Subject: survey boats for our rental fleet

Hello,

We rent out hydrographic equipment, and we want an uncrewed survey boat with a waterjet for lakes, harbours and rivers. The users change every week. They hit quays, run over gravel and set the boat down on concrete. We would take 100 a year.

The boat carries 25 kg of instruments in the water, with heads from 50 to 180 mm across, changed on the bank without tools. Our satellite receiver (120 mm across, 0.75 kg, 5/8-11 UNC thread) must stand within 50 mm of the plumb line through the sounder, and return to the same place whenever the boat has been opened. Survey lines are run at 1.5 m/s for 7 hours, and the boat should reach 4 m/s to get home against a current. It must also stop and reverse.

Drive power is 2 kW at 33.6 V, from the 40 Ah packs that we already charge (270 x 114 x 115 mm, 6.5 kg each). If a pack fails, the boat must still have full power.

It travels in a van bay 1.9 m long and 0.8 m wide, with the tall antennas taken off. Two people carry it, so we ask for 42 kg with batteries and without instruments. Loaded, it may draw 0.25 m. It works in fresh and salt water. The operator needs a picture all round and a warning of obstacles 40 m ahead. A stop from shore, or a lost radio link, must kill the drive.

Without the survey instruments, a boat should cost less than €9,000 to make. The maker is a small plastics and metal workshop. It cannot laminate fibre, and its machine tables are too short for a full-length hull.

Regards,
Fleet purchasing

## Design

**What the boat has to carry**

With 25 kg of instruments on 42 kg, two people lift about 70 kg. I size the handles for 73 kg, or 716 N, because the mass may grow. If it centres on the well, 566 mm from the stern bar and 1,042 from the bow grip, the stern takes 65%, or 465 N. The bow grip is sized for half, 360 N. The other cases are full thrust, a blow from a quay, and a pack trying to leave its tray. Below, x runs forward from the transom and z up from the lowest point.

**Three hulls around one well**

The well for a 180 mm head and the pump both want the centre line. A catamaran would need a hull some 200 mm wide for each, with the sounder off centre. A single hull 286 mm wide would hold both but roll easily. Stiffness goes with the cube of the waterline's width, and 600 mm gives about nine times as much. So a centre hull, 216 mm wide across its flat, carries well and pump, and two slim side hulls steady it.

The shells are thermoformed ASA, 3 mm thick. Rotationally moulded polyethylene at 5 mm would weigh 4.8 kg/m² against 3.2, which is nearly 5 kg more over some 3 m² of hull and deck. Fibre laminate is beyond the maker and the price.

Forming sets the shape: 3° of draft on the deck's sides, the hull's chines rounded to 8.5 mm and its hollows to 15 over most of the length. The long shells do not fit the router, so the hull's tool has a low blister at the well, which is cut off flush to open it. The hull is formed keel up over a raised tool, so its bottom stays thickest. The deck's skirts will be its thinnest places.

**One jet, steered by two scoops**

Two small jets could steer by their difference, but would double the motors, shaft seals and controllers, and still need something to reverse the flow. One jet with two deflectors costs less and does all three jobs.

The motor gives 3 N m at 6,000 rpm, or 1,885 W. If 70% reaches the water, the 52 mm nozzle throws it at about 10.7 m/s, and thrust at rest is 2.12 kg/m × 10.7² = 243 N. At 4 m/s the same jet still gives 22.7 kg/s × 6.7 m/s = 152 N.

- **Impeller:** it is 83.8 mm across in an 84.6 mm hard-anodised ring, so the tip gap is 0.4 mm. At the motor's 4.5 N m peak, the 8.2 mm core left beside the shaft's keyway sees about 42 MPa. Either 6001 bearing could take the thrust alone, far below its static rating of about 2 kN.
- **Deflectors:** each hinges along x, so the jet's push lies along the hinge and does not load the servo. If nearly half the thrust acts sideways at 95 mm from the hinge, the servo needs 11 N m. It holds 12 and peaks at 20, and swings 90° in 0.8 s. A push of 250 N at 95 mm bends the 12 mm shaft to 140 MPa, or about 150 with the servo's twist, below the 205 MPa yield of soft 316. At the servo's peak, the 9.6 mm O-ring groove would see about 220, so the shaft needs harder bar.

**The sounder below, the receiver above**

The well is a 200 x 3 PVC pipe, bonded into a foot, the floor and a collar whose mouth is 182 mm. Three rods hang the instrument from a lid with six thumb screws. At three times the 25 kg load, the 4.76 mm lid sees about 30 MPa at the edge of its gland hole. A head of another size needs its own keel plate.

The nearest fixed deck is 250 mm ahead of the well. The receiver's mast therefore stands on the hatch, at x 578 against the well's 540. That makes the hatch a precision part: an aluminium frame stiffens it, and two turn buttons press it onto its seal.

The gas spring pushes with 100 N at 52 mm, or 5.2 N m, when the hatch is shut. The hatch's own weight gives nearly 10 N m, so the spring alone does not open it. Two cords end its swing at 100°.

**Handles and knocks**

A foam rubber fender stands 32 mm out along the sides and 60 at the bow. It wraps round the stern's corners and leaves the middle open for the jet. Its bow grip has an acetal core on a 10 mm shoulder screw, which stands 41 mm deep in a bonded block. A lift of 360 N at 55 mm bends the screw to 200 MPa, against 450.

The stern bar is a 20 x 3 tube of 316 across a 435 mm span. A lift of 465 N in its middle gives 51 N m. In a 15.9 x 1.5 tube that would be 227 MPa, against the 205 MPa yield of soft 316, so the lift alone could leave it bent. The 20 x 3 tube sees 85 MPa, or 170 in a jerk of twice the load, and weighs about 320 g more.

**Power, cooling and leads**

Two packs feed an ideal-diode combiner. Either can give the drive's 70 A through its 120 A plug, for 40/70 h, or 34 minutes. A fuse and a contactor lead to the motor controller. The autopilot holds the contactor on, and drops it at a stop from shore or a lost link.

Water from a tap on the stator cools first the motor, then the controller, through hoses with crimped clamps. Leads run in clips along both sides. Four ducts take those of the foredeck through the closed bow compartment, so they can be replaced from outside.

**Looking around**

The camera pans 355° and tilts up 75° under a dome. Its ball and camera weigh about 210 g and hang within 10 mm of the tilt axis. That asks at most 0.02 N m of a stepper that gives 0.034. With the boat level, pan works only against friction. A bought radar looks ahead under a hood.

**How 100 a year are made**

Only the large shells, the fender and the cast deflectors justify tools. Odd-shaped brackets, ducts and housings are sintered in PA12, with 0.4 mm of stock wherever a seat is bored. Plates are cut by laser, and shafts and rings are turned. Motors, servos, bearings, seals, hinges, latches, radios and radar are bought.

**Assembly and service**

The intake duct goes in after the hose fittings above it, then the shaft cartridge from astern. The motor mount is bonded while it sits on the cartridge, which puts both in line. Well, floor, bulkheads and foam follow.

The deck is lowered into wet beads of polyurethane until it stands on eight stops, and each of the three compartments is tested with air. Electronics and packs go in through the hatchway. Later the shaft comes out astern in its cartridge, and both servos lift out on one plate.

**Check against the brief**

- **Payload, 25 kg:** met in the well's structure: 30 MPa in the lid against a 193 MPa yield. Trim must be worked out, then tested.
- **Heads 50 to 180 mm, changed without tools:** shown for the 70 mm head drawn, if each is kept ready on its own plate, rods and lid. The mouth is 182 mm wide, but the rods leave only 103 between them, so larger heads need another hanger.
- **Receiver within 50 mm:** met on an even keel, at 38 mm. About 1° of trim by the bow would use up the rest. Its return to the same place is to be tested.
- **7 hours at 1.5 m/s:** to be tested. The packs hold at most 2,690 Wh, which allows 384 W on average.
- **4 m/s:** to be tested. A tow must first show less drag than the jet's 152 N.
- **Stop and reverse:** provided by both deflectors together, to be tested. The servos' margin is thin, 12 N m against an estimated 11. If the measured moment is higher, the servo must be stronger.
- **2 kW at 33.6 V, also on one pack:** met as power from the packs, where 70 A is 2.35 kW. The shaft gets 1.89 kW.
- **Van bay:** met, at 1,650 x 700 mm over scoops and fender, against 1,900 x 800.
- **42 kg:** missed. My estimate is about 48.6 kg, the price of solid plastic shells. Sheet of 2 mm would save only some 3 kg and suffer more at a quay, so I ask you: may the packs and the instruments be carried separately and loaded at the water's edge? Without its two packs the boat weighs 48.6 − 13 = 35.6 kg.
- **Draught 0.25 m:** about 0.17 m loaded by estimate, to be tested. The hulls displace some 31 litres up to the tunnel roof at z 112, and each further 10 mm carries 7 kg. The water then stands near the fender's lower edge and above the deflectors' shafts, so their O-rings matter.
- **Picture all round:** missed in the narrow strips that mast and antennas hide astern, some 2° and 1° wide, otherwise met by 355° of pan and the lens's own field. May they stay, or must a second camera fill them?
- **Warning at 40 m:** the radar is rated for 50 m, but small, low obstacles must be tested.
- **Stop from shore or lost link:** provided by the contactor's circuit, to be tested. A hung autopilot could hold it on, so a separate watchdog must be added.
- **Salt water:** to be tested. The deflectors carry zinc anodes, and the shaft has two lip seals with a drain and a leak probe behind them. The aluminium nozzle has steel bolts but no anode, and needs one.
- **Hard use:** to be tested. The deck's thin skirts are places to watch. So are the scoops, which stand 24 mm behind the fender, and the keel plate. It lies 7 mm below the hull, so a hard landing goes through the rods into the lid's six M4 screws. The fender must reach past the scoops, and the plate needs a stop in the well. The quay's blow and the pack's pull are still to be worked out.
- **€9,000 at 100 a year:** not costed, which must be done before any tool is ordered. Formed shells, a single jet, bought drives and few tools serve it.

I need your answers on the weight and the camera's hidden strips before the tools for the shells are ordered.

design.py (build123d, millimetres) builds the pieces and their assembly, and ends with product, the parts list, where each made piece names the folder of its shop programs. Its other words: bodies: what moves as one, the first standing still; joins: how the copies of a body hold; joints: a tree, each at 0 in the pose drawn; after: joints that move first; holds_by: the pair that keeps a setting, or hand, or load; stops: copies that meet at the end of a range; loops: pins that close a linkage; cables: drawn only; order: each copy with the way it comes from, and how far; show: about six seconds of the product at work; yearly: how many are made in a year; spec: the ratings, loads, sizes and flows of such a product; drives: what moves each axis; tools: tool points with their payload; balances: it walks, flies, swims or balances. Part 1 of 5:

FILE: design.py
"""Waterjet survey boat: x forward from the transom, y to port, z up from the underside of the keel plate."""
import math
from bisect import bisect
from functools import cache

from build123d import *


LOW = (Align.CENTER, Align.CENTER, Align.MIN)
HIGH = (Align.CENTER, Align.CENTER, Align.MAX)
AHEAD, ASTERN, PORT, STARBOARD, UP, DOWN = (1, 0, 0), (-1, 0, 0), (0, 1, 0), (0, -1, 0), (0, 0, 1), (0, 0, -1)
SIDES = (1, -1)
GLUE, BOND, BEAD = 0.1, 0.55, 2  # glue line; filled joint where a formed shell turns corners; least bead where the deck is lowered on unseen
CLEAR = {3: 3.4, 4: 4.5, 5: 5.5, 6: 6.6}  # clearance holes
PITCH = {3: 0.5, 4: 0.7, 5: 0.8, 6: 1, 8: 1.25}
CSK = {3: 6.72, 4: 8.96, 6: 13.44}  # countersunk heads, ISO 10642
PRINT_STOCK = 0.4  # left on each side of a sintered seat for boring or reaming
INSERT = {3: 4, 4: 6, 5: 8, 8: 12}  # lengths of heat-set inserts, whose holes are d + 1


def tan(degrees):
    return math.tan(math.radians(degrees))


def steps(a, b, n):
    return [a + (b - a) * k / n for k in range(n + 1)]


def ring(radius, count, start=0):
    return [(radius * math.cos(a), radius * math.sin(a)) for a in (math.radians(start + 360 * k / count) for k in range(count))]


def corners(a, b):
    return [(i * a, j * b) for i in SIDES for j in SIDES]


def facing(point, way, across=None):
    """The place at point whose z axis lies along way."""
    return Plane(point, x_dir=across, z_dir=way).location


def spot(place, x=0, y=0, z=0):
    return tuple((place * Pos(x, y, z)).position)


def heading(place, way=UP):
    return tuple((place * Pos(way)).position - place.position)


def blend(rows, t):
    """The values at t on smooth curves through rows (t, value, ...), which never overshoot them."""
    k = min(max(bisect([r[0] for r in rows], t) - 1, 0), len(rows) - 2)
    a, b = rows[k], rows[k + 1]
    h, out = b[0] - a[0], []
    u = (t - a[0]) / h

    def slope(j, i):
        runs = [(rows[n + 1][0] - rows[n][0], rows[n + 1][i] - rows[n][i]) for n in (max(j - 1, 0), min(j, len(rows) - 2))]
        (h0, p), (h1, q) = [(run, rise / run) for run, rise in runs]
        return 3 * (h0 + h1) / ((2 * h1 + h0) / p + (h1 + 2 * h0) / q) if p * q > 0 else 0

    for i in range(1, len(a)):
        out.append((1 + 2 * u) * (1 - u) ** 2 * a[i] + u * (1 - u) ** 2 * h * slope(k, i) + u * u * (3 - 2 * u) * b[i] + u * u * (u - 1) * h * slope(k + 1, i))
    return out


FLIP = Rot(180, 0, 0)

# ---- Hull and deck
WALL = 3
EDGE_R, HOLLOW_R = 8.5, 15  # chines, knuckles and hollows are rounded for the hot sheet
DRAFT, STEEP_DRAFT = 3, 1.2
KEEL, HULL_TOP, DECK_HEM = 7, 205, 182
LAP = 4.6  # the hull's rim lies this far inside the gunwale, which leaves room for the bead all round
STOP, STOP_AT = (40, 8, 6), (60, 450, 860, 1184)  # the deck's hem stands on stops at these stations, behind the fender
LAP_HOLE, LAP_BOLT_HOLE = 9, 14  # the hull places what passes the lap; the deck's holes stand 2 clear of it all round
TRANSOM_X = 3
# Plan of the gunwale: station, x, half beam
GUNWALE = [(-40, -40, 318), (400, 400, 318), (800, 800, 318), (920, 920, 315), (1000, 1000, 308), (1090, 1090, 294), (1184, 1182, 274), (1278, 1272, 248), (1367, 1355, 215),
           (1450, 1430, 179), (1476, 1452, 165), (1502, 1466, 143), (1560, 1492, 91), (1630, 1523, 29), (1655, 1531, 5), (1665, 1531, -5), (1690, 1523, -29)]
STEM = 1655  # the station of the stem
# Centre hull: station; x, z of the keel line; x, y, z of the keel's edge, of the chine and of the tunnel's inner corner
CENTRE_HULL = [
    (-40, -40, 7, -40, 40, 7, -40, 108, 7, -40, 143, 112),
    (700, 700, 7, 700, 40, 7, 700, 108, 7, 700, 143, 112),
    (800, 800, 7, 800, 36, 7, 800, 108, 10, 800, 143, 112),
    (920, 920, 7, 920, 24, 7, 920, 107, 20, 920, 142, 114),
    (1000, 1000, 7, 1000, 17, 7, 1000, 105, 31, 1000, 140, 120),
    (1090, 1090, 7, 1090, 13, 7, 1090, 101, 46, 1090, 136, 131),
    (1184, 1182, 7, 1182, 11, 7, 1182, 94, 65, 1181, 126, 143),
    (1278, 1280, 7, 1280, 10, 7, 1268, 84, 85, 1264, 111, 154),
    (1367, 1370, 9, 1370, 10, 9, 1345, 70, 102, 1338, 92, 161),
    (1410, 1410, 13, 1410, 10, 13, 1380, 62, 109, 1372, 81, 163),
    (1450, 1440, 23, 1440, 10, 23, 1410, 54, 114, 1403, 70, 163),
    (1502, 1461, 42, 1461, 10, 42, 1442, 43, 119, 1436, 56, 160),
    (1560, 1471, 58, 1473, 10, 62, 1470, 31, 123, 1468, 40, 154),
    (1610, 1475, 66, 1481, 10, 78, 1493, 19, 126, 1494, 23, 145),
    (1655, 1477, 70, 1486, 3, 88, 1506, 3, 128, 1511, 3, 138),
    (1675, 1478, 72, 1486, -3, 88, 1506, -3, 128, 1511, -3, 138)]
# Side hull: station; x, y, z of the tunnel's outer corner, of the keel and of the chine; height of the sheer
SIDE_HULL = [
    (-40, -40, 236, 112, -40, 260, 29, -40, 285, 47, 166),
    (800, 800, 236, 112, 800, 260, 29, 800, 285, 47, 166),
    (920, 920, 234, 114, 920, 258, 35, 920, 282, 53, 166),
    (1000, 1000, 229, 120, 1000, 253, 55, 1000, 277, 72, 166),
    (1090, 1090, 220, 131, 1090, 244, 87, 1090, 267, 101, 167),
    (1184, 1180, 205, 143, 1181, 228, 114, 1182, 251, 124, 168),
    (1278, 1264, 182, 154, 1266, 205, 133, 1268, 227, 139, 170),
    (1367, 1340, 153, 162, 1343, 174, 150, 1347, 193, 153, 172),
    (1450, 1409, 121, 166, 1413, 139, 163, 1419, 157, 165, 174),
    (1502, 1444, 90, 166, 1449, 105, 168, 1454, 120, 170, 175),
    (1560, 1473, 54, 161, 1477, 64, 165, 1481, 74, 169, 176),
    (1610, 1498, 28, 152, 1501, 32, 158, 1504, 36, 164, 176),
    (1655, 1514, 3, 145, 1517, 3, 152, 1520, 3, 159, 176),
    (1665, 1514, -3, 145, 1517, -3, 152, 1520, -3, 159, 176)]
BAY_X, BAY_Y, BAY_TOP = 272, 83, 128  # the pump bay in the hull's bottom
WELL_X, WELL_D = 540, 192  # instrument well, for heads of 50 to 180
WELL_PIPE, WELL_PIPE_Z = (200, 3), (KEEL + WALL + GLUE, 202)  # its wall is a length of 200 x 3 pipe, bonded into foot, floor and collar
WELL_SOCKET, WELL_FOOT = WELL_PIPE[0] + 0.3, (236, 24)  # diameter and height of the foot

DECK_Z, DECK_RISE, DECK_FLAT_TO = 301.5, 3, 840
# Deck: station; x, y, z of the knuckle; x, y of the bevel's inner edge
DECK = [(-40, -40, 312, 280.8, -40, 262), (247, 247, 311, 294, 247, 264), (470, 470, 310, 309.6, 470, 265), (640, 640, 305, 321.5, 640, 265), (800, 800, 295, 332.7, 800, 264),
        (900, 900, 287, 339.5, 900, 257), (1000, 1000, 276, 343.5, 1000, 246), (1090, 1090, 263, 342.5, 1088, 234), (1184, 1178, 245, 337, 1170, 218), (1278, 1262, 221, 325, 1250, 193),
        (1367, 1337, 189, 308.5, 1324, 159), (1450, 1392, 146, 294, 1378, 120), (1502, 1422, 114, 283.5, 1408, 92), (1560, 1452, 73, 270, 1434, 58), (1630, 1477, 22, 255.5, 1456, 18),
        (1655, 1481, 4, 253, 1460, 4), (1665, 1481, -4, 253, 1460, -4)]
FOREDECK = [(800, 343.4), (840, 345.5), (900, 347.3), (1000, 348), (1088, 346.5), (1170, 341.5), (1250, 330.5), (1324, 314), (1378, 300), (1408, 291), (1434, 280.5), (1460, 268)]
# Hollows of the deck, which are the stern recess and the tray under the cowl: station; x, y of the rim and of the floor's edge; x of the centre line
HOLLOW = [(-40, -40, 154, -40, 140, -40), (200, 200, 134, 200, 120, 200), (800, 800, 134, 800, 100, 800), (900, 900, 150, 900, 100, 900), (1010, 1010, 200, 1010, 140, 1010),
          (1090, 1086, 210, 1082, 150, 1082), (1184, 1165, 198, 1155, 145, 1150), (1278, 1243, 175, 1228, 130, 1215), (1367, 1315, 143, 1295, 108, 1275),
          (1450, 1367, 107, 1346, 84, 1320), (1502, 1396, 81, 1374, 64, 1345), (1560, 1420, 51, 1395, 41, 1365), (1630, 1440, 16, 1410, 13, 1382),
          (1655, 1444, 4, 1413, 4, 1388), (1665, 1444, -4, 1413, -4, 1390)]
TRAY_FROM, TRAY_Z = (895, 1010), 289
RAMP_Z, RAMP_RISE, RAMP_BLEND = 228.5, 24, 12
STERN_X, STERN_LEAN, STERN_KNUCKLE, STERN_RAKE = -2, 1.5, 208, 16.5
HATCH_X, HATCH_RISE, HATCH_EDGE_Z = (248.5, 789.5), 4, 275.7
SEAT, KNUCKLE_SEAT = 17, 5  # the hatch's seat is a gutter, which drains outboard under the hatch's edge
SEAT_OUT, SEAT_RAMP, KNUCKLE_RAMP = 10, 30, 15  # it runs out in a slope
SEAT_X = [end + s * (run - SEAT_OUT) for end, s in zip(HATCH_X, SIDES) for run in (0, KNUCKLE_RAMP, SEAT_RAMP)[::s]]
HATCHWAY, HATCHWAY_Z = (283, 755, 238, 16), 320  # x from, x to, half width and corner radius at that height
SERVICE_WAY = (42, 144, 90, 24)  # under the stern cover
LAP_Z, LAP_TOP = 194, 214  # screws through the lap of hull and deck; the deck has draft below the lap's top
# Level dish round the stern recess, in which the antennas stand: x, y of its foot and of its crest
DISH = [(20, 257, 20, 284), (55, 257, 57, 284), (95, 248, 108, 277), (135, 214, 160, 236), (160, 172, 191, 185), (174, 110, 208, 115), (178, 0, 212, 0)]
DISH_X, DISH_RISE = 36, 10


def deck_z(x):
    return DECK_Z + x * tan(DECK_RISE) if x <= DECK_FLAT_TO else blend(FOREDECK, x)[0]


def eased(t, start, end):
    """Rises smoothly from 0 at start to 1 at end."""
    u = min(max((t - start) / (end - start), 0), 1)
    return u * u * (3 - 2 * u)


def hollow_z(t, x):
    """The height of the deck between the rims of its hollows."""
    if t < RAMP_TOP + RAMP_BLEND:
        run = RAMP_TOP - x if x < RAMP_TOP - RAMP_BLEND else (RAMP_TOP + RAMP_BLEND - x) ** 2 / (4 * RAMP_BLEND)
        return deck_z(x) - run * (tan(RAMP_RISE) - tan(DECK_RISE))
    return deck_z(x) + (TRAY_Z - deck_z(x)) * eased(t, *TRAY_FROM)


def lap_out(z):
    return (LAP_TOP - z) * tan(DRAFT)


def on_deck(x, y, up=0):
    return Location((x, y, deck_z(x)), (0, -DECK_RISE, 0)) * Pos(0, 0, up)


def gunwale(t, out, z):
    (x0, y0), (x, y), (x1, y1) = (blend(GUNWALE, t + d) for d in (-15, 0, 15))
    return Vector(x, y, z) + Vector(y0 - y1, x1 - x0).normalized() * out


def bevel(t, share):
    """A point of the deck's bevel at station t: share 0 is the knuckle and 1 the inner edge."""
    d = blend(DECK, t)
    return Vector(d[0:3]) * (1 - share) + Vector(d[3], d[4], deck_z(d[3])) * share


def seat_drop(t, depth, ramp):
    return Vector(0, 0, depth * (eased(t, SEAT_X[0], SEAT_X[0] + ramp) - eased(t, SEAT_X[-1] - ramp, SEAT_X[-1])))


def gutter(t, share):
    """The same point of the bevel, sunk where the hatch lies over it."""
    return bevel(t, share) - seat_drop(t, KNUCKLE_SEAT, KNUCKLE_RAMP) * (1 - share) - seat_drop(t, SEAT, SEAT_RAMP) * share


def tray_wall(t, share):
    """A point of the tray's side wall at station t: share 0 is the rim and 1 the edge of the floor."""
    rim_x, rim_y, x, y, _ = blend(HOLLOW, t)
    return Vector(rim_x, rim_y, deck_z(rim_x)) * (1 - share) + Vector(x, y, hollow_z(t, x)) * share


def on_strip(strip, t, side):
    """The place in the middle of the bevel, or of the tray's wall, at station t."""
    at = lambda u, share: Vector(*(v * k for v, k in zip(strip(u, share), (1, side, 1))))
    along = at(t + 1, 0.5) - at(t - 1, 0.5)
    return facing(at(t, 0.5), along.cross(at(t, 0) - at(t, 1)) * side, along)


def on_hatchway(end, y, z):
    """A place on the hatchway's aft wall (end 0) or forward wall (end 1), whose y axis runs across the boat."""
    inward = SIDES[end]
    return facing((HATCHWAY[end] + inward * (HATCHWAY_Z - z) * tan(DRAFT), y, z), (inward, 0, tan(DRAFT)), (tan(DRAFT), 0, -inward))


RAMP = Location((0, 0, RAMP_Z), (0, -RAMP_RISE, 0))
RAMP_TOP = (DECK_Z - RAMP_Z) / (tan(RAMP_RISE) - tan(DECK_RISE))
STERN_LAP = Location((STERN_X - (STERN_KNUCKLE - LAP_Z) * tan(STERN_LEAN), 0, LAP_Z), (0, STERN_LEAN, 0))
STERN_FACE = Location((STERN_X, 0, STERN_KNUCKLE), (0, STERN_RAKE, 0))
TRANSOM = Location((TRANSOM_X, 0, HULL_TOP), (0, -STEEP_DRAFT, 0))
HATCH = Location((0, 0, HATCH_EDGE_Z), (0, -HATCH_RISE, 0))
HATCH_ENDS = [spot(HATCH.inverse(), x, 0, deck_z(x))[0] for x in HATCH_X]
STEM_X = blend(GUNWALE, STEM)[0]
DISH_Z = deck_z(DISH_X)

# ---- Hatch and mast
SWELL_TOP, MAST_X = 356, 578
SWELL = [(235, 148, 535, -0.04), (215, 135, 538, 0.12), (190, 120, 548, 0.45), (160, 104, 562, 0.8), (125, 85, 575, 0.96), (80, 58, 578, 1)]  # half axes, x, share of the rise
RIM_OUT, RIM_H, GASKET_H = (3, 15), 4, 10  # a rim round the hatchway keeps the gasket above the gutter's water; the hatch squeezes it by 3.8
RIM_TAPE_T = 2.3  # the rim is bedded on foam tape, which takes up the waves of the formed seat
RIM = Pos(0, 0, -SEAT) * on_deck(sum(HATCHWAY[:2]) / 2, 0)
HINGE_X, HINGE_Y, HINGE_W, HINGE_T, HINGE_LEAVES, HATCH_SWING = 243.5, 182, 22, 6, (32.5, 85.5), 100
HINGE_HOLES, HINGE_PITCH, HINGE_PAD = (-20, 67), 14, (24, 40, 4.76)
HINGES = [on_deck(HINGE_X, s * HINGE_Y) for s in SIDES]
BACKING_T = 1.52
HINGE_SCREWS = [[h * Pos(x + s * HINGE_PITCH / 2, 0) for h in HINGES for s in SIDES] for x in HINGE_HOLES]
DOUBLER, DOUBLER_WAY, DOUBLER_SLOT = (18, 543, 255), (70, 480, 165), (100, 460, 44)  # a metal frame under the hatch bears on the gasket: x from the hinge, half width or width
FRAME_W, FRAME_H, FRAME_WALL, FRAME_X = 19.05, 25.4, 1.6, (48, 502)  # channels under the doubler, from the hinge
RAIL_W, RAIL_EDGE = 63.5, 231  # the rails reach from the hinges and latches out to the hatchway's wall
RAIL_Y = RAIL_EDGE - RAIL_W / 2
UNDER_HATCH = on_deck(HINGE_X, 0, -WALL) * FLIP
FRAME = UNDER_HATCH * Pos(0, 0, BACKING_T)
RAILS = [FRAME * Pos(0, -s * RAIL_Y) for s in SIDES]
STAY_X, STAY_WALL, STAY_LOOP_X, STAY_ANGLE, STAY_EYE_T, STAY_EYE_L = 236, (560, 262), 330, 40, 1, 14  # stays of cord, which cannot short anything, take the open hatch's load off the hinges
STAY_RAILS = [facing(spot(r, STAY_X, s * RAIL_W / 2, FRAME_H / 2), (0, -s, 0), ASTERN) * Rot(0, 0, s * STAY_ANGLE) for r, s in zip(RAILS, SIDES)]
STAY_NUTS = [facing((STAY_WALL[0], s * (HATCHWAY[2] + (STAY_WALL[1] - HATCHWAY_Z) * tan(DRAFT)), STAY_WALL[1]), (0, -s, tan(DRAFT)), ASTERN) * Rot(0, 0, -s * STAY_ANGLE) for s in SIDES]
# A gas spring on the starboard side lifts the hatch and holds it against its stays; it lies aft of the pack when the hatch is open
STRUT_L, STRUT_STROKE, STRUT_ROD, STRUT_TUBE, STRUT_SOCKET = 365, 150, 6, (15, 180), (13, 8, 16)  # tube: diameter, length; socket: diameters of cup and shank, reach
STUD_BALL, STUD_RISE, STUD_M, STUD_THREAD, WASHER_T = 8, 9, 6, 10, 1.6
STRUT_RAIL, STRUT_FOOT_X, STRUT_PAD, STRUT_PAD_HOLE = (300, 10), 318, (60, 30, 7.94), (16, 8)  # on the rail: from the hinge, and below its back
STRUT_Y = RAIL_EDGE - FRAME_WALL - WASHER_T - STUD_RISE  # both balls lie this far from the centre line
STRUT_FOOT_Y = STRUT_Y + (STRUT_PAD[2] + STUD_RISE) * math.cos(math.radians(DRAFT))
RAIL_STUD = facing((STRUT_RAIL[0], RAIL_W / 2, STRUT_RAIL[1]), PORT)
STRUT_NUT = RAILS[1] * RAIL_STUD
STRUT_FOOT = facing((STRUT_FOOT_X, -STRUT_FOOT_Y, HATCHWAY_Z - (HATCHWAY[2] - STRUT_FOOT_Y) / tan(DRAFT)), (0, 1, tan(DRAFT)), AHEAD)
STRUT_STUDS = [STRUT_NUT * FLIP * Pos(0, 0, FRAME_WALL + WASHER_T), STRUT_FOOT * Pos(0, 0, STRUT_PAD[2])]
STRUT_BALLS = [Vector(spot(p, z=STUD_RISE)) for p in STRUT_STUDS]
STRUT_WAY = (STRUT_BALLS[1] - STRUT_BALLS[0]).normalized()
STRUT_ENDS = [facing(ball, PORT, STRUT_WAY * s) for ball, s in zip(STRUT_BALLS, SIDES)]
HINGE_PIN = Vector(spot(on_deck(HINGE_X, 0, HINGE_T / 2)))
STRUT_SHUT, STRUT_OPEN = ((HINGE_PIN + (STRUT_BALLS[0] - HINGE_PIN).rotate(Axis.Y, -angle) - STRUT_BALLS[1]).length for angle in (0, HATCH_SWING))
LATCH_X, LATCH_Y, LATCH_D, LATCH_THROW, LATCH_RAMP = 816, 191, 47, 11, (5, 3.5)  # the button laps the hatch by 8, and rides onto it by a ramp
LATCH_PAD_X, LATCH_PAD_W, LATCH_GRIP = HATCHWAY[1] + 10, 44, 28  # a beam under the deck from the hatchway's wall to the bulkhead
LATCHES = [on_deck(LATCH_X, s * LATCH_Y) for s in SIDES]
MAST = Pos(MAST_X, 0, SWELL_TOP)
FOOT_W, FOOT_TOP_W, FOOT_H, FOOT_R, FOOT_SCREW, FOOT_TAP = 74, 58, 10, 10, 21, 7.5
MAST_D, MAST_BORE, MAST_THREAD, MAST_H, STUD_D, STUD_L = 20, 9.5, 16, 130, 15.875, 14  # the stud is the surveyor's 5/8-11 UNC
MAST_END, MAST_HOLE, MAST_LEADS, LEAD_HOLE = -21.5, 16.5, ((1.9, 3.5), (-2.2, 2)), 5  # leads of receiver and whip in the bore: x, diameter
MAST_OUTSIDE = [(14, MAST_END), (MAST_THREAD, MAST_END + 1), (MAST_THREAD, FOOT_H), (MAST_D, FOOT_H), (MAST_D, 114), (28, 124), (28, MAST_H),
                (13, MAST_H), (13, MAST_H + 4.15), (STUD_D, MAST_H + 4.15), (STUD_D, MAST_H + STUD_L - 1.5), (13, MAST_H + STUD_L)]
ARM_Z, ARM_T, ARM_REACH, ARM_BOSS, ARM_TIP, ARM_LUG, ARM_LUG_W, ARM_SLIT = 74, 10, 110, 31, 20, 24, 14, 2
ARM_SLOT, ARM_GROOVE, ARM_CLAMP, ARM_STEP = (-93, -30, 11), (3.5, 4.5), 18, (-97, 4.5)
ARM = MAST * Pos(0, 0, ARM_Z)
LEAD_WAY = ARM * facing((0, 0, ARM_GROOVE[1] / 2), ASTERN)
WHIP = ARM * Pos(-ARM_REACH, 0, ARM_T)
WHIP_H, RECEIVER_D, RECEIVER_H = 238, 120, 93
RECEIVER_SEAMS, RECEIVER_FLATS = (57, 63), ([(47, 0), (53.5, 28), (61, 36)], [(47, 0), (48.5, 42), (61, 50)])  # flats fore and aft, and on the sides: radius, height

# ---- Stern
ANTENNA_X, ANTENNA_Y, ANTENNA_D, FERRULE_TOP, ANTENNA_TOP = 55, 237, 20, 423, 902
ANTENNA_FLANGE, ANTENNA_PCD, FLANGE_T = 34, 26, 2.5
ANTENNA_PAD, ANTENNA_PAD_T = [(-18, -75), (80, -75), (80, -25), (36, 19), (-18, 19)], 4.76  # reaches the deck's bevel, stern face and recess
ANTENNAS = [Pos(ANTENNA_X, s * ANTENNA_Y, DISH_Z) for s in SIDES]
ANTENNA_SCREWS = [a * Pos(x, y) for a in ANTENNAS for x, y in ring(ANTENNA_PCD / 2, 4, 45)]
COVER = [(16, 128), (184, 117)]  # along the ramp, half width
COVER_T, COVER_GASKET_T, RIVET_HEAD = 2.28, 1.5, 1
COVER_HOLES = [(u, s * y) for u, y in ((26, 40), (26, 118), (102, 113), (177, 108), (177, 40)) for s in SIDES]
COVER_NUTS = [RAMP * Pos(u, y) for u, y in COVER_HOLES]
PANEL, PANEL_T = [(172, 22), (292, 22), (288, 66), (176, 76)], 0.91
EYE_AFT, EYE_UP = 25, 82.5  # the eye stands close behind the transom, and high above its foot
EYE_Y, EYE_T, EYE_R, EYE_W, EYE_FOOT, EYE_HOLES, EYE_D = 220, 4.76, 4.76, 25, (44, 23), (17, 34), 12
EYES = [STERN_LAP * Pos(0, s * EYE_Y) for s in SIDES]
EYE_SCREWS = [STERN_LAP * facing((0, s * (EYE_Y - y), 0), ASTERN) for s in SIDES for y in EYE_HOLES]
EYE_PAD = (70, 80, 6.35)  # doubles the transom from the hull's rim down to the tunnel's roof
EYE_PADS = [TRANSOM * facing((WALL, s * (EYE_Y - sum(EYE_HOLES) / 2), LAP_Z - HULL_TOP), AHEAD, PORT) for s in SIDES]
BAR_D, BAR_WALL, BAR_UP, BAR_HALF, PLUG_HEAD, PLUG_L = 20, 3, 66, EYE_Y - EYE_T / 2, 2, 16
BAR = STERN_LAP * facing((-EYE_AFT, 0, BAR_UP), PORT)
BAR_ENDS = [BAR * turn * Pos(0, 0, BAR_HALF) for turn in (Rot(), FLIP)]
PLUG_D = BAR_D - 2 * BAR_WALL - 0.2
PLUG_OUTSIDE = [(PLUG_D - 1, -PLUG_L), (PLUG_D, 0.5 - PLUG_L), (PLUG_D, -PLUG_HEAD), (BAR_D, -PLUG_HEAD), (BAR_D, 0)]

# ---- Fender
FENDER_Z, FENDER_OUT, FENDER_R, FENDER_AFT = (170, 217), 32, 17, -35
FENDER_GAP = EYE_Y + EYE_T / 2 + 0.5  # its ends stand this far from the centre line, outboard of the stern eyes
FENDER_BOW = [(1450, 204), (1500, 171), (1545, 133), (1578, 96), (1591, 58)]
GRIP, GRIP_R = (1543, 1572, 75), 3  # x from, x to, half length
BOW_BOLT_D, BOW_BOLT_X, BOW_BOLT_HOLE = 10, (1482, 1582), 10.2  # a shoulder screw to ISO 7379, whose shoulder stands deep in the stem block and carries the grip
BOW_BOLT_HEAD, BOW_BOLT_NECK, BOW_BOLT_M, BOW_BOLT_THREAD = (16, 7), (6.25, 2.8), 8, 13
STEM_HOLE = 10.5  # in the hull, with room for sealant: the bolt bears on the block, and not on the thin shell
BOW = facing((0, 0, LAP_Z), AHEAD)
STEM_BLOCK_X, STEM_WING, STEM_TAIL = 1505, (1476, 78, 94), (BOW_BOLT_X[0] - INSERT[BOW_BOLT_M], 11)
SHOULDER = [gunwale(1572, lap_out(LAP_Z - 5) + out, LAP_Z - 5) for out in (0, 1)]
FENDER_SCREWS = [facing((SHOULDER[0].X, s * SHOULDER[0].Y, SHOULDER[0].Z), (SHOULDER[1].X - SHOULDER[0].X, s * (SHOULDER[1].Y - SHOULDER[0].Y), 0)) for s in SIDES]
FENDER_GRIP = 23.5  # from the deck to the heads of the fender's screws
CORE_Z, CORE_T, CORE_COVER, CORE_CORNER = 181.5, 20, 4.5, ((1571, 90), (BOW_BOLT_X[1], 66))  # the rigid core of the bow grip
FENDER_HOLES = [(BOW * Pos(0, 0, BOW_BOLT_X[1]), BOW_BOLT_HOLE, BOW_BOLT_HEAD[0] + 0.5), *((p * Pos(0, 0, FENDER_GRIP), CLEAR[4], 8.2) for p in FENDER_SCREWS)]

# ---- Foredeck
# Hump: x, height of its crown, fall at 100 from the centre line
HUMP = [(780, 363, 3.7), (850, 378, 4.9), (882, 383, 5.6), (972, 393, 7.1), (1093, 395, 8.6), (1185, 388.5, 10.2), (1260, 373, 11.9), (1325, 347, 12.6), (1401, 306, 11.3), (1475, 261, 10)]
COWL_T = 3
PLATE_T, PLATE_HOLE = 3, 3.8  # the holes for its M3 screws take up the scatter of two long sintered pieces
COAMING = [(0, 835, 1.05), (62, 845, 1.1), (115, 876, 1.5), (150, 910, 1.8), (170, 945, 1.8), (196, 978, 1.8), (220, 993, 1.6), (246, 999, 1.2)]  # y, x of the cowl's edge, run per rise
COAMING_T, COAMING_INSIDE, COWL_Y = 14, 0.92, 236
COAMING_SEAT = 10  # the cowl's seat ends in an upright land
COAMING_TOE = 1  # its foot ends in a blunt edge this high
COAMING_END = [(1004, COWL_Y - 1), (1016, COWL_Y - 10)]  # its ends fill the wedge between deck and cowl
PLATE_X, PLATE_R, PLATE_PCR, LEDGE_R, LEDGE_DROP, TAPE = (977, 1087), 117, 108.5, (99, 127), (4.4, 12.5), (100, 104.5, 2)
NOTCH = [(1269, 66), (1401, 100)]  # the radar bay's outline
BAY_WALL, BAY_FLOOR, BAY_CREASE, BAY_FOOT = 2.5, 296, (328, 301), (16, 15)
BAY_LIP, BAY_LIP_END = 12, 1378  # the cowl is bonded on a lip round the bay, which ends square before the deck rises into it; the glue fills the seam
LID_X, LID_D, LID_T, LID_SCREW = 1358, 104, 2.5, 46
LID_WAY, LID_GASKET = 50, (54, 66, 3)  # inspection hole of the bow compartment
RADAR = facing((NOTCH[0][0], 0, 335), AHEAD, PORT)
RADAR_FACE, RADAR_SCREW = (62, 34), 39
# Hood: x; half width, crown and shoulder heights of its top; half width of its foot
HOOD = [(1207, 48, 386.3, 384.7, 59), (1248, 56, 381.2, 379.4, 73), (1289, 64, 376.2, 374.3, 89), (1330, 70, 371, 368.8, 103)]
HOOD_TOE = 1.5  # its flanks end in a blunt edge
HOOD_FRONT, HOOD_LIP = [(1295, 380), (1293, 367), (1298, 355), (1313, 348), (1327, 338)], (1283, 200)  # side outline; x and radius of the roof's edge
DOME_X, DOME_Z, DOME_R, DOME_T, DOME_SEAT, DOME_FLANGE = 1093, 391, 71.5, 2.5, 377, 78
SOCKET, SOCKET_BOSS = Pos(927, -219, 358), (52, 36)
SOCKET_SCREWS = [SOCKET * Pos(x, y) for x, y in ring(12.5, 4, 45)]
LIGHT = [(1003, 3), (1032, 3), (1062, 14), (1100, 15), (1138, 16), (1156, 3.5), (1176, 3)]  # station, height
LIGHT_SCREW_AT, LIGHT_SEAT, LIGHT_BED, LAMP_AT, LAMP_BOARD, LAMP_UP = (1018, 1166), 2.2, 0.8, 1100, (52, 12), 3
LIGHT_SCREWS = [on_strip(bevel, t, s) for s in SIDES for t in LIGHT_SCREW_AT]
LAMPS = [on_strip(bevel, LAMP_AT, s) for s in SIDES]
LAMP_LEAD = -20
BOARD_T = 1.6


def hump_z(x, y):
    crown, fall = blend(HUMP, x)
    return crown - fall * (y / 100) ** 2


def on_hump(x, y):
    return facing((x, y, hump_z(x, y)), (hump_z(x - 0.5, y) - hump_z(x + 0.5, y), hump_z(x, y - 0.5) - hump_z(x, y + 0.5), 1))


PLATE_END = ring(PLATE_PCR, 1, 29)[0]
PLATE_SCREWS = [on_hump(x, s * y) for x, y in ((PLATE_X[0] - PLATE_END[0], PLATE_END[1]), (972, PLATE_PCR), (DOME_X, PLATE_PCR), (PLATE_X[1] + PLATE_END[0], PLATE_END[1])) for s in SIDES]
HOOD_SCREWS = [on_hump(x, s * y) for x, y in ((1232, 48), (1307, 85)) for s in SIDES]
HOOD_SEAT, SCREW_BOSS = 2, (16, 8, 10)  # diameters at foot and tip, height

# ---- Camera, inside the dome
CAMERA = Pos(DOME_X, 0, 0)
CUP_Z, CUP_T, CUP_R, CUP_FLANGE, CUP_PCR = 347, 3, 72, 90, 84
PAN_BEARING, PAN_BEARING_Z, PLATFORM_Z, PLATFORM_R = (25, 37, 7), 354, (363, 367), 36  # 6805
TILT_Z, BALL_R, BALL_HALF, CHEEK_Y, ZOOM, ZOOM_L = 412, 39, 25, (26, 30.5), 34, 48
CHEEK_EDGE = ((24, -6), (8, 11))  # the slanted edge of a cheek, from the tilt axis
PAN, TILT, PAN_STOP_R, LUG_R, LUG_D = 177.5, 75, (22, 25, 33), 21, 4  # both steppers find their zero against stops
STEPPER_OFFSET, STEPPER_EARS, STEPPER_EAR_T = 8, 17.5, 0.8
PAN_MOTOR = CAMERA * Location((0, 0, CUP_Z), (0, 0, 90))
TILT_MOTOR = CAMERA * facing((0, CHEEK_Y[1], TILT_Z), STARBOARD, AHEAD)
BALL = CAMERA * Pos(0, 0, TILT_Z)
ZOOM_SCREWS = [BALL * Pos(x, 0, ZOOM / 2 + 5) for x in (-12, 12)]
CUP_SCREWS = [CAMERA * Pos(x, y, DOME_SEAT) * FLIP for x, y in ring(CUP_PCR, 4, 45)]
CAMERA_BOARD_SIZE, CAMERA_BOARD_HOLES = (48, 76), corners(20, 34)
CAMERA_BOARD = CAMERA * Pos(-34, 0, CUP_Z - 4) * FLIP
CAMERA_PLUGS = {"harness": (-17, 10), "video": (-17, -6), "camera": (-17, -21.5), "port light": (16, -23), "starboard light": (-17, 24), "radar": (16, 25), "pan": (16, 11), "tilt": (16, -9),
                "compass": (-5, -24)}
COMPASS, COMPASS_CASE = Pos(1215, 88, TRAY_Z), (40, 30, 12)  # in the tray, far from the drive's current
CUP_WAY = (12, 52)

# ---- Waterjet: the turned pieces have their z along the boat's x
JET_Z = 66
JET = facing((0, 0, JET_Z), AHEAD, PORT)
PUMP_BORE, IMPELLER_D, RING_D, RING_X, STATOR_X, PUMP_PCR, PUMP_FLANGE = 84.6, 83.8, 94, (73, 117), (36, 76), 52, 114
PUMP_BOLTS = ring(PUMP_PCR, 4, 45)
NOZZLE_FLANGE_X, SPIGOT_D, SPIGOT_L, EXIT_D = 30, 89, 3, 52
NOZZLE_OUTSIDE = [(57, -15), (58, -14.5), (58, -13), (70, -13), (79, -8), (86, 0), (90, 8), (91, 16), (91, NOZZLE_FLANGE_X), (PUMP_FLANGE, NOZZLE_FLANGE_X), (PUMP_FLANGE, STATOR_X[0]),
                  (SPIGOT_D, STATOR_X[0]), (SPIGOT_D, STATOR_X[0] + SPIGOT_L - 0.5), (SPIGOT_D - 1, STATOR_X[0] + SPIGOT_L)]
NOZZLE_INSIDE = [(EXIT_D, -15), (EXIT_D, -10), (PUMP_BORE, 32), (PUMP_BORE, STATOR_X[0] + SPIGOT_L)]
RING_OUTSIDE = [(RING_D - 1, RING_X[0]), (RING_D - 0.06, RING_X[0] + 0.5), (RING_D - 0.06, RING_X[1] - 0.5), (RING_D - 1, RING_X[1])]
RING_INSIDE = [(PUMP_BORE, RING_X[0]), (PUMP_BORE, RING_X[1])]
HUB_D, HUB_X, BLADE_X, BLADES, BLADE_PITCH, BLADE_T, BLADE_LAND = 34, (80, 108, 113), (86, 104), 3, 81, 3.5, 0.9
SHAFT_D, BODY_D, SEAT_D, JOURNAL_D = 12, 15, 10, 8  # in the bearings, in the seals, in the impeller and in the tail bush
JOURNAL_X, SHAFT_END, KEY, KEYWAY_W, KEY_X = (52, 67), 310, (3, 16), 3.04, 97  # key to DIN 6885
IMPELLER_OUTSIDE = [(HUB_D - 1, HUB_X[0]), (HUB_D, HUB_X[0] + 0.5), (HUB_D, BLADE_X[0]), (IMPELLER_D, BLADE_X[0]), (IMPELLER_D, BLADE_X[1]), (HUB_D, BLADE_X[1]), (HUB_D, HUB_X[1]), (22, HUB_X[2])]
IMPELLER_INSIDE = [(SEAT_D, HUB_X[0]), (SEAT_D, HUB_X[1]), (BODY_D + 1, HUB_X[1]), (BODY_D + 1, HUB_X[2])]
VANES, BUSH_D, BUSH_X, TAP_Y = 5, 10, 63, -64  # the journal runs on ahead of the bush
SIEVE_X, SIEVE_SLOT, SIEVE_PITCH = (50, 68), 1.2, 2.8  # flush slots, which the jet sweeps clean, strain the cooling water
BEARING, BEARING_X, SEAL, SEAL_X = (12, 28, 8), (247, 279), (BODY_D, 24, 7), (226, 233)  # 6001 bearings
BEARING_END = BEARING_X[1] + BEARING[2]
SHAFT_GROOVE, BORE_GROOVE = (11.5, 1.1), (29.4, 1.3)  # DIN 471 and DIN 472
SHAFT_GROOVE_X = (BEARING_X[1] - SHAFT_GROOVE[1], BEARING_END)
SHAFT_OUTSIDE = [(JOURNAL_D - 1, JOURNAL_X[0]), (JOURNAL_D - 0.06, JOURNAL_X[0] + 0.5), (JOURNAL_D - 0.06, JOURNAL_X[1] - 1), (SEAT_D - 0.04, JOURNAL_X[1]), (SEAT_D - 0.04, HUB_X[1]),
                 (BODY_D - 1.4, HUB_X[1]), (BODY_D, HUB_X[1] + 2), (BODY_D, BEARING_X[0]), (SHAFT_D, BEARING_X[0]), (SHAFT_D, SHAFT_END - 0.5), (SHAFT_D - 1, SHAFT_END)]
CARTRIDGE_D, COLLAR_D, CARTRIDGE_X, CARTRIDGE_THREAD_X = 35, 44, (190, 226, 293), 280  # held by a KMK7 nut, M35 x 1.5; it comes out astern with its shaft
COLLAR_AF, COLLAR_PLAY = 40, 0.6  # the collar's hexagon lies in a pocket of the duct, which takes the nut's torque
CARTRIDGE_NUT, NUT_SOCKET = (52, 9), 60  # room for the nut's socket spanner
CARTRIDGE_ROOT, CARTRIDGE_SEALS, CARTRIDGE_GROOVE = 32, (229, 235), 2.65  # grooves for two 32 x 2 O-rings
WEEP_X, WEEP_D, WEEP_GROOVE, WEEP_R = 243.5, 3, 4.15, 20.5  # what passes the seals drains to the bilge before it reaches the bearings
WEEP_HOLES = [facing((0, 0, WEEP_X), way) * Pos(0, 0, CARTRIDGE_ROOT / 2) for way in (AHEAD, PORT, ASTERN, STARBOARD)]
CARTRIDGE_SHANK = CARTRIDGE_D - 0.04  # a slip fit in its seats, and the major diameter of its 6g thread
CARTRIDGE_OUTSIDE = [(21, CARTRIDGE_X[0]), (COLLAR_D, 214), (COLLAR_D, CARTRIDGE_X[1]), (CARTRIDGE_SHANK, CARTRIDGE_X[1]), (CARTRIDGE_SHANK, CARTRIDGE_X[2] - 1), (CARTRIDGE_D - 2, CARTRIDGE_X[2])]
CARTRIDGE_INSIDE = [(BODY_D + 1, CARTRIDGE_X[0]), (BODY_D + 1, SEAL_X[0]), (SEAL[1], SEAL_X[0]), (SEAL[1], BEARING_X[0] - 1), (SEAL[1] + 1, BEARING_X[0]), (BEARING[1], BEARING_X[0]),
                    (BEARING[1], CARTRIDGE_X[2] - 1), (BEARING[1] + 1, CARTRIDGE_X[2])]
SPACER_D, SPACER_X = (24, 27.8), (BEARING_X[0] + BEARING[2], BEARING_X[1])
INTAKE = [(117, 23.7, 108.3), (124, 21, 107.8), (134, 6, 105.5), (150, -12, 99), (180, -22, 78), (210, -26, 50), (240, -28, 24), (264, -30, 8)]  # x, floor, roof
DUCT_T, DUCT_X = 4, 114
RIDE_T, RIDE_X, RIDE_HALF, RIDE_HOLE = 1.52, (12, 266), 81, 93
GRILLE_X, GRILLE, GRATE_T, GRATE_RIM = (136, 256), (7, 12, 8), 6.35, 6  # slots: count, pitch, width; the bars stand on edge
GRILLE_W = (GRILLE[0] - 1) * GRILLE[1] + GRILLE[2]
PLIER_WAY = (180, 240, 52, 75)  # x and y of the windows in the duct's sole, by which the cooling hose is reached
RIDE_SCREWS = [facing((x, s * 72, KEEL + RIDE_T), DOWN) for x in (34, 100, 170, 250) for s in SIDES]
COUPLING_X, COUPLING_D, COUPLING_SCREW_X, FLAT_DEEP = (295, 328), 30, (302, 321), 0.5
MOUNT_X, MOUNT_SCREW, MOTOR_PLATE, MOTOR_PLATE_T = (283, 333), 34, 84, 6.35
DOWELS, DOWEL_D, DOWEL_L, DOWEL_IN = [(s * 35, 0) for s in SIDES], 4, 12, 7  # they set the motor in line with the cartridge
MOTOR_X, MOTOR_D, MOTOR_L, MOTOR_SHAFT, MOTOR_PILOT, MOTOR_PCR = MOUNT_X[1] + MOTOR_PLATE_T, 62, 80, 8, 18, 18
GUARD_T, GUARD_L, GUARD_DROP, GUARD_SCREW = 1.21, 47, 70, 35
GUARD = Pos(sum(MOUNT_X) / 2, 0, JET_Z + MOTOR_PLATE / 2)
GUARD_SCREWS = [GUARD * Pos(0, s * GUARD_SCREW) for s in SIDES]
THROUGH_HULLS = [Pos(235, s * 52, BAY_TOP) for s in SIDES]  # cooling water

# ---- Deflectors: y and z from the hub, as raised
HUB_Y, HUB_Z, SWING = 16, 160, 90
HUBS = [Pos(0, s * HUB_Y, HUB_Z) for s in SIDES]
HUB_AXES = [h * facing((0, 0, 0), AHEAD, PORT) for h in HUBS]
SCOOP_Y, SCOOP_RIM, SCOOP_T, SCOOP_RELIEF = 103, -8, 5, (-19, 24)
SCOOP = [(-15, 41, 39), (5, 53, 45), (30, 59, 47), (55, 56, 44), (80, 45, 36)]  # z, depth, half width
SCOOP_FIN = (134, 5.5, -14, 12, -40)  # y and thickness, z from and to, x of its edge
BOSS_D, BOSS_X, PIN_X, PIN_D, PIN_L, WEB_X, RIB_T = 22, (-46, -7), -36, 5, 20, (-30, -23), 6
ANODE, ANODE_BOSS, ANODE_TAP = (WEB_X[1] + 6, 42, 12), 14, 9.5  # a zinc anode on the forward face of each arm
ANODES = [facing((ANODE[0], s * ANODE[1], ANODE[2]), AHEAD) for s in SIDES]
TILLER_D, TILLER_END, TILLER_SEALS, TILLER_GROOVE, TILLER_FLAT = 12, 61.5, (26, 34), (9.6, 2), 6.35
TILLER_OUTSIDE = [(TILLER_D - 1, BOSS_X[0]), (TILLER_D - 0.04, BOSS_X[0] + 0.5), (TILLER_D - 0.04, TILLER_END - 0.5), (TILLER_D - 1, TILLER_END)]
TUBE_D, TUBE_X = 16, (BOSS_X[1] + 0.2, TRANSOM_X + 0.6, 42)
TUBE_OUTSIDE = [(21, TUBE_X[0]), (22, TUBE_X[0] + 0.5), (22, TUBE_X[1]), (TUBE_D, TUBE_X[1]), (TUBE_D, TUBE_X[2] - 0.5), (TUBE_D - 1, TUBE_X[2])]
TUBE_INSIDE = [(TILLER_D + 1.2, TUBE_X[0]), (TILLER_D, TUBE_X[0] + 1.5), (TILLER_D, TUBE_X[2])]
COUPLER_X, COUPLER_D, COUPLER_SCREW_X, SPLINE_D = (TUBE_X[2] + 0.2, 68), 26, (50, 57), 10
SERVO_CASE, SERVO_MIDDLE, SERVO_DEEP, SERVO_EAR_T = (90, 30), -28.5, 41, 4
SERVO_HOLES = [(SERVO_MIDDLE + x, y) for x, y in corners(SERVO_CASE[0] / 2 + 4.5, 8.9)]
SERVO_PLATE_X, SERVO_PLATE_T, SERVO_PLATE_HOLES = 75, 6.35, corners(39, 13)  # lifts out with both servos
SERVO_PLATE = facing((SERVO_PLATE_X, 0, HUB_Z), AHEAD, PORT)
SERVO_PLATE_SCREWS = [SERVO_PLATE * Pos(x, y) for x, y in SERVO_PLATE_HOLES]
SERVOS = [h * facing((SERVO_PLATE_X + SERVO_PLATE_T + SERVO_EAR_T, 0, 0), ASTERN, DOWN) for h in HUBS]
SERVO_SCREWS = [s * Pos(x, y) * FLIP for s in SERVOS for x, y in SERVO_HOLES]

# ---- Inside
BULKHEAD_X, BULKHEAD_T, TOPSIDE_Z, GLAND_HOLE = (203, 835), 3, 140, 12.3
CAP_T, CAP_H = 10, 10  # a cap on each bulkhead's far side widens its upper edge to carry a bead
CAP_X = (BULKHEAD_X[0] - CAP_T, BULKHEAD_X[1] + BULKHEAD_T)
CROWN_X = [(min(x, cap), max(x + BULKHEAD_T, cap + CAP_T)) for x, cap in zip(BULKHEAD_X, CAP_X)]
BULKHEAD_WAYS = [(-20, 172), (20, 172), (-76, 160), (76, 160)]  # y, z in the aft bulkhead, all below the hatchway's wall
# Ducts under the deck lead every cable of the foredeck through the shut bow compartment: bore, bend radius, and each mouth with the straight run below it
TRAY_MIDDLE, DUCT_WALL, WEB_UP = sum(TRAY_FROM) / 2, 2, 60
TRAY_SLOPE = facing((TRAY_MIDDLE, 0, hollow_z(TRAY_MIDDLE, TRAY_MIDDLE)), (hollow_z(TRAY_MIDDLE - 0.5, TRAY_MIDDLE) - hollow_z(TRAY_MIDDLE + 0.5, TRAY_MIDDLE), 0, 1))
LEAD_DUCTS = {"bow": (20, 24, (on_hatchway(1, 0, 292), 60), (TRAY_SLOPE, 34)),
              "socket": (9, 16, (Location((*spot(SOCKET)[:2], deck_z(spot(SOCKET)[0])), (0, -1, 0)), 50), (on_strip(tray_wall, 1030, -1), 28)),
              **{f"{side} light": (9, 16, (p * Pos(LAMP_LEAD, 0), 46), (on_strip(tray_wall, LAMP_AT + LAMP_LEAD, s), 28)) for side, p, s in zip(("port", "starboard"), LAMPS, SIDES)}}
BOW_LEADS = {"harness": (-5.5, 4), "video": (0, 4), "socket": (5, 3)}  # y and diameter in the bow duct
SADDLE, SADDLE_FLARE = (15, 274), 6  # half width and underside of the bow duct's saddle, which sinks into the bead in a notch of the forward bulkhead
VENT_D, BULKHEAD_VENT = 8, (100, 280)
DECK_VENTS = [on_strip(gutter, 400, 1), Pos(1130, 60, TRAY_Z)]  # in the shelter of the hatch's skirt, and under the camera
FLOOR_Z, FLOOR_T, FLOOR_X, FLOOR_Y, FLOOR_GAP = 115.2, 8, (290, 430, 760), (230, 218), (-90, 60)
FLOOR_TOP = FLOOR_Z + FLOOR_T

SIDE_FOAM, SIDE_FOAM_AT, BOW_FOAM, BOW_FOAM_Z = (BULKHEAD_X[1] - BULKHEAD_X[0] - BULKHEAD_T, 46, 115), (269, 125), (260, 360, 105), 150
WELL = Pos(WELL_X, 0, 0)
COLLAR_Z, COLLAR_R, COLLAR_PCR, COLLAR_MOUTH, WELL_SEAL, WELL_LID_T = (184, 213), 108, 103, 182, (189, 3), 4.76
REST_X, REST_Y, REST_Z = 414.5, 52, (195, 200)  # two arms of the collar carry the starboard pack's leads past the well
KEEL_PLATE_D, KEEL_PLATE_T, ROD_D, ROD_TAP, ROD_PCR, SOUNDER_D, SOUNDER_PCR = 160, 14, 12.7, 16, 58, 70, 41
KEEL_PLATE_OUTSIDE = [(KEEL_PLATE_D - 12, 0), (KEEL_PLATE_D, 4), (KEEL_PLATE_D, KEEL_PLATE_T - 1), (KEEL_PLATE_D - 2, KEEL_PLATE_T)]
KEEL_PLATE_INSIDE = [(SOUNDER_D + 0.3, 0), (SOUNDER_D + 0.3, KEEL_PLATE_T - 0.5), (SOUNDER_D + 1.3, KEEL_PLATE_T)]
RODS, SOUNDER_SCREWS, LID_SCREWS = ring(ROD_PCR, 3), ring(SOUNDER_PCR, 3, 60), ring(COLLAR_PCR, 6)
PACK, PACK_X, PACK_Y, PACK_SOCKET = (270, 114, 115), 583, 169, (-110, 36)
PACK_WINDOW = (PACK[0] - 50, PACK[1] - 44, 20)  # in tray and floor under each pack: length, width, corner radius
PACK_GRIP, PACK_HANDLE = (110, 84, 32), (22, 10)  # a pocket in the top, and the bar across it
TRAY_T, TRAY_END_W, TRAY_LIP, TRAY_FLANGE, TRAY_EAR, STRAP_W, STRAP_T = 1.9, 50, 22, 24, 20, 30, 3.04
TRAY_HALF = (PACK[0] / 2 + 0.3, PACK[1] / 2 + 0.3)
TRAY_LIP_HALF, TRAY_NUT_D = TRAY_HALF[0] - 20, 5.4
TRAYS = [Pos(PACK_X, s * PACK_Y, FLOOR_TOP) for s in SIDES]
TRAY_HOLES, STRAP_SCREW = corners(TRAY_HALF[0] + 10, 41), TRAY_HALF[0] + 16
PACK_TOP = TRAY_T + PACK[2]
STRAP_Z, STRAP_PAD, STRAP_PAD_X = PACK_TOP + 2, (36, 26, 3), 110
BOX, BOX_T, BOX_LID_T, BOX_GASKET_T, BOX_GAP = (120, 136, 60), 3, 3, 1.5, 1
BOX_AT = Pos(360, -152, FLOOR_TOP)
BOX_POSTS, BOX_FEET = corners(BOX[0] / 2 - 6, BOX[1] / 2 - 6), [(s * 50, y) for s in SIDES for y in (-30, 24)]
PORT_GLANDS = {"precharge": (-38, 26), "starboard servo": (-16, 26), "port servo": (6, 26), "contactor": (28, 26), "controller": (-28, 47), "supply": (-6, 47), "receiver": (16, 47), "probe": (38, 47)}  # x, z
AFT_GLANDS = {"network": (-42, 36), "bow": (-17, 36), "data": (40, 36)}  # y, z
BOX_WAYS = {**{name: facing((x, BOX[1] / 2, z), PORT) for name, (x, z) in PORT_GLANDS.items()}, **{name: facing((-BOX[0] / 2, y, z), ASTERN) for name, (y, z) in AFT_GLANDS.items()}}
BOX_GLANDS = list(BOX_WAYS.values())
POWER_BOARD_SIZE, POWER_BOARD_HOLES = (92, 64), corners(42, 28)
POWER_BOARD, PILOT, SWITCH = Pos(0, -29, 10), Pos(0, 32, BOX_T), Pos(0, -45, BOX[2] + BOX_GAP + BOX_LID_T)
POWER_PLUGS = {**{name: (x, 19) for name, (x, _) in PORT_GLANDS.items() if name not in ("controller", "precharge")}, **{name: (-38, AFT_GLANDS[name][0] - spot(POWER_BOARD)[1]) for name in ("network", "bow")},
               "autopilot": (24, 7), "switch": (0, -16), "precharge": (-27, 26.5)}
PILOT_PLUGS = {"controller": (PORT_GLANDS["controller"][0], -5), "data": (-34, AFT_GLANDS["data"][0] - spot(PILOT)[1]), "board": (POWER_PLUGS["autopilot"][0], -15)}
PROBE = Pos(spot(BOX_AT * BOX_WAYS["probe"])[0], -46, KEEL + WALL)
# Bought units on the floor: place; length, width and height of the case; posts of the drive rail, each under a boot; sockets
UNITS = {"Motor controller": (Pos(362, 88, FLOOR_TOP), (84, 46, 28), [(-28, 10), (28, 10), (-20, -12), (0, -12), (20, -12)], [(-36, -12), (36, -12), (0, 14)]),
         "Contactor": (Location((318, 171, FLOOR_TOP), (0, 0, 90)), (40, 36, 50), [(11, -6), (-11, -6)], [(0, 11)]),
         "Fuse": (Location((354, 171, FLOOR_TOP), (0, 0, 90)), (56, 22, 24), [(17, 0), (-17, 0)], []),
         "Combiner": (Location((396, 171, FLOOR_TOP), (0, 0, 90)), (88, 48, 36), [(33, -12), (11, -12), (-11, -12), (-33, -12), (-11, 12), (-33, 12)], [(33, 12)]),
         "Radio": (Pos(698, 68, FLOOR_TOP), (72, 60, 26), [], [(-22, 20), (-22, 0), (0, 20), (22, 20), (22, -10)]),
         "Network switch": (Pos(698, 0, FLOOR_TOP), (72, 60, 24), [], [(-22, -16), (22, 14), (22, -16), (0, 0), (-22, 16)]),
         "Sounder unit": (Pos(698, -68, FLOOR_TOP), (72, 60, 32), [], [(-22, 0), (22, 6)])}
UNIT_EAR, UNIT_EAR_T, TERMINAL_H, POST_D, BOOT = 6, 2, 6, 13, (18, 20)
UNIT_RIM = 5  # each unit stands on a rim round a window of the floor
BOOTS = {name: [place * Pos(x, y, size[2]) for x, y in posts] for name, (place, size, posts, _) in UNITS.items()}
UNIT_SCREWS = [place * Pos(s * (size[0] / 2 + UNIT_EAR), 0) for place, size, *_ in UNITS.values() for s in SIDES]
TRAY_SCREWS = [t * Pos(x, y) for t in TRAYS for x, y in TRAY_HOLES]
BOX_SCREWS = [BOX_AT * Pos(x, y) for x, y in BOX_FEET]
FLOOR_INSERTS = [*UNIT_SCREWS, *TRAY_SCREWS, *BOX_SCREWS]
CLIP, CLIP_WAY, CLIP_Z = (24, 12, 13), (20, 9), 7  # the leads run along a clip's y
SIDE_CLIPS = {s: [facing((x, s * (SIDE_FOAM_AT[0] - SIDE_FOAM[1] / 2), 163), (0, -s, 0), UP) for x in (330, 520, 710)] for s in SIDES}
WALL_CLIPS = [on_hatchway(0, y, 250) for y in (-60, 100)]
REST_CLIPS = [Pos(REST_X, s * REST_Y, REST_Z[1]) for s in (-1, 1)]
HATCH_CLIP = FRAME * facing((FRAME_X[0] + FRAME_W, 40, FRAME_H / 2), AHEAD, UP)

# ---- Holes of the formed shells: a place on the outer face, and the drill
HULL_HOLES = [(facing((BAY_X - (JET_Z - KEEL) * tan(DRAFT), 0, JET_Z), ASTERN), 2 * WEEP_R), *((h * Pos(0, 0, TRANSOM_X + 1.4) * FLIP, TUBE_D + 0.5) for h in HUB_AXES),
              *((p * FLIP, 8.2) for p in THROUGH_HULLS), *((p * Pos(0, 0, -WALL - BEAD - 1), CLEAR[5]) for p in EYE_SCREWS), (facing((STEM_X - LAP, 0, LAP_Z), AHEAD), STEM_HOLE),
              *((p * Pos(0, 0, -LAP - 1.6), 3.2) for p in FENDER_SCREWS)]
DECK_HOLES = [*((p, CLEAR[4]) for p in HINGE_SCREWS[0]), *((p, 12.2) for p in LATCHES), *((p, 12) for p in ANTENNAS),
              *((p, CLEAR[3]) for p in ANTENNA_SCREWS), *((p, 6) for p in COVER_NUTS), *((p, LAP_HOLE) for p in (*EYE_SCREWS, *FENDER_SCREWS)),
              (facing((STEM_X + lap_out(LAP_Z), 0, LAP_Z), AHEAD), LAP_BOLT_HOLE), *((p, 2.2) for p in LIGHT_SCREWS),
              *((mouth, d) for d, _, *ends in LEAD_DUCTS.values() for mouth, _ in ends),
              (Pos(LID_X, 0, TRAY_Z), LID_WAY), *((p, 6) for p in STAY_NUTS), (STRUT_FOOT, CLEAR[STUD_M]), *((p, VENT_D) for p in DECK_VENTS)]
HATCH_HOLES = [*((p, CLEAR[4]) for p in HINGE_SCREWS[1]), (MAST, MAST_HOLE), *((MAST * Pos(x, y), CLEAR[4]) for x, y in corners(FOOT_SCREW, FOOT_SCREW))]


# ======== Features that many pieces share

def block(x0, x1, y0, y1, z0, z1, mode=Mode.ADD):
    with Locations(((x0 + x1) / 2, (y0 + y1) / 2, (z0 + z1) / 2)):
        Box(abs(x1 - x0), abs(y1 - y0), abs(z1 - z0), mode=mode)


def post(places, d, z0, z1, mode=Mode.ADD):
    """A cylinder from z0 to z1 along the axis of each place."""
    with Locations(*places):
        with Locations((0, 0, (z0 + z1) / 2)):
            Cylinder(d / 2, abs(z1 - z0), mode=mode)


def bore(places, d, z0, z1):
    post(places, d, z0, z1, Mode.SUBTRACT)


def countersink(places, d):
    with Locations(*places):
        Cone(CLEAR[d] / 2, CSK[d] / 2, (CSK[d] - CLEAR[d]) / 2, align=HIGH, mode=Mode.SUBTRACT)
    bore(places, CSK[d], 0, 1)


def insert_holes(places, d, deeper=1.5):
    bore(places, d + 1, -INSERT[d] - deeper, 0)


ORIGIN = [Pos()]


def turned(outside, inside=None):
    """A body of revolution about Z from its outer and inner outlines, each as (diameter, z) with z rising."""
    inside = inside or [(0, outside[0][1]), (0, outside[-1][1])]
    with BuildPart() as body:
        with BuildSketch(Plane.XZ):
            Polygon(*((d / 2, z) for d, z in [*outside, *inside[::-1]]), align=None)
        revolve(axis=Axis.Z)
    return body.part


def tube(bore_d, d, z0, z1):
    return turned([(d, z0), (d, z1)], [(bore_d, z0), (bore_d, z1)])


def folded(line, t, r):
    """The section of a sheet t thick that lies to the left of a square-cornered line, bent to the inside radius r."""
    points = [Vector(p) for p in line]
    lefts = [Vector(0, 0, 1).cross(b - a).normalized() for a, b in zip(points, points[1:])]
    others = [p + (a if a == b else a + b) * t for p, a, b in zip(points, [lefts[0], *lefts], [*lefts, lefts[-1]])]
    with BuildSketch() as sheet:
        Polygon(*points, *others[::-1], align=None)
        for p, q, a, b in zip(points[1:], others[1:], lefts, lefts[1:]):
            for corner, radius in ((q, r), (p, r + t)) if a.cross(b).Z > 0 else ((p, r), (q, r + t)):
                fillet(sheet.vertices().sort_by_distance(corner)[0], radius)
    return sheet.sketch


def both_sides(points):
    """An outline that is symmetric about the centre line, from its port half."""
    return [*((x, -y) for x, y in points), *points[::-1]]


def prism(face, z0, z1):
    return Solid.extrude(face.moved(Pos(0, 0, z0)), (0, 0, z1 - z0))


def outline(points):
    return Face(Wire.make_polygon(points))


# ======== Hull, deck and hatch

def section(chines, t, radii, inset, upright=False):
    """The line across the chines at station t, its corners rounded, lying inset under the skin."""
    points = chines(t)
    along = [(q - p).normalized() for p, q in zip(chines(t - 0.2), chines(t + 0.2))]

    def sunk(i, p, shift):
        if abs(points[i].Y) < 2:
            shift = Vector(shift.X, 0, shift.Z).normalized()
        return p + shift * inset - (along[i] * (shift.X * inset / along[i].X) if upright else Vector())

    normal = lambda i, a, b: along[i].cross(points[b] - points[a]).normalized()
    last, edges = sunk(0, points[0], normal(0, 0, 1)), []
    for i, radius in enumerate(radii, 1):
        before, after = normal(i, i - 1, i), normal(i, i, i + 1)
        turn = math.radians(before.get_angle(after))
        reach = math.hypot(radius * math.tan(turn / 2), radius / 4)
        ways = [(points[j] - points[i]).normalized() for j in (i - 1, i + 1)]
        a, b = [sunk(i, points[i] + way * (reach / way.cross(along[i]).length), n) for way, n in zip(ways, (before, after))]
        corner = sunk(i, points[i], (before + after) / (1 + before.dot(after)))
        pull = 2 / 3 * (1 - math.tan(turn / 4) ** 2)
        edges += [Edge.make_line(last, a), Edge.make_bezier(a, a + (corner - a) * pull, b + (corner - b) * pull, b)]
        last = b
    return Wire([*edges, Edge.make_line(last, sunk(-1, points[-1], normal(-1, -2, -1)))])


def mirrored(shape):
    return shape.mirror(Plane.XZ)


def closed(line):
    """The whole outline of a section from its port half."""
    return Wire([*line.edges(), *(Edge.make_line(p, (p.X, -p.Y, p.Z)) for p in (line @ 0, line @ 1)), *mirrored(line).edges()])


def wrapped(runs):
    """The solid under a skin that runs along the port side to the bow through runs of sections, and back to starboard."""
    port = Shell([f for run in runs for f in Shell.make_loft(run, ruled=len(run) == 2).faces()])
    stern, edges = runs[0][0], [g for f in port.faces() for g in f.edges()]
    rims = [e for e in port.edges() if sum(e.is_same(g) for g in edges) == 1 and e.center().X > (stern @ 0).X + 1]
    return Solid(Shell([*port.faces(), *mirrored(port).faces(), *(Face.make_surface_from_curves(e, mirrored(e)) for e in rims), Face(closed(stern))])).fix()
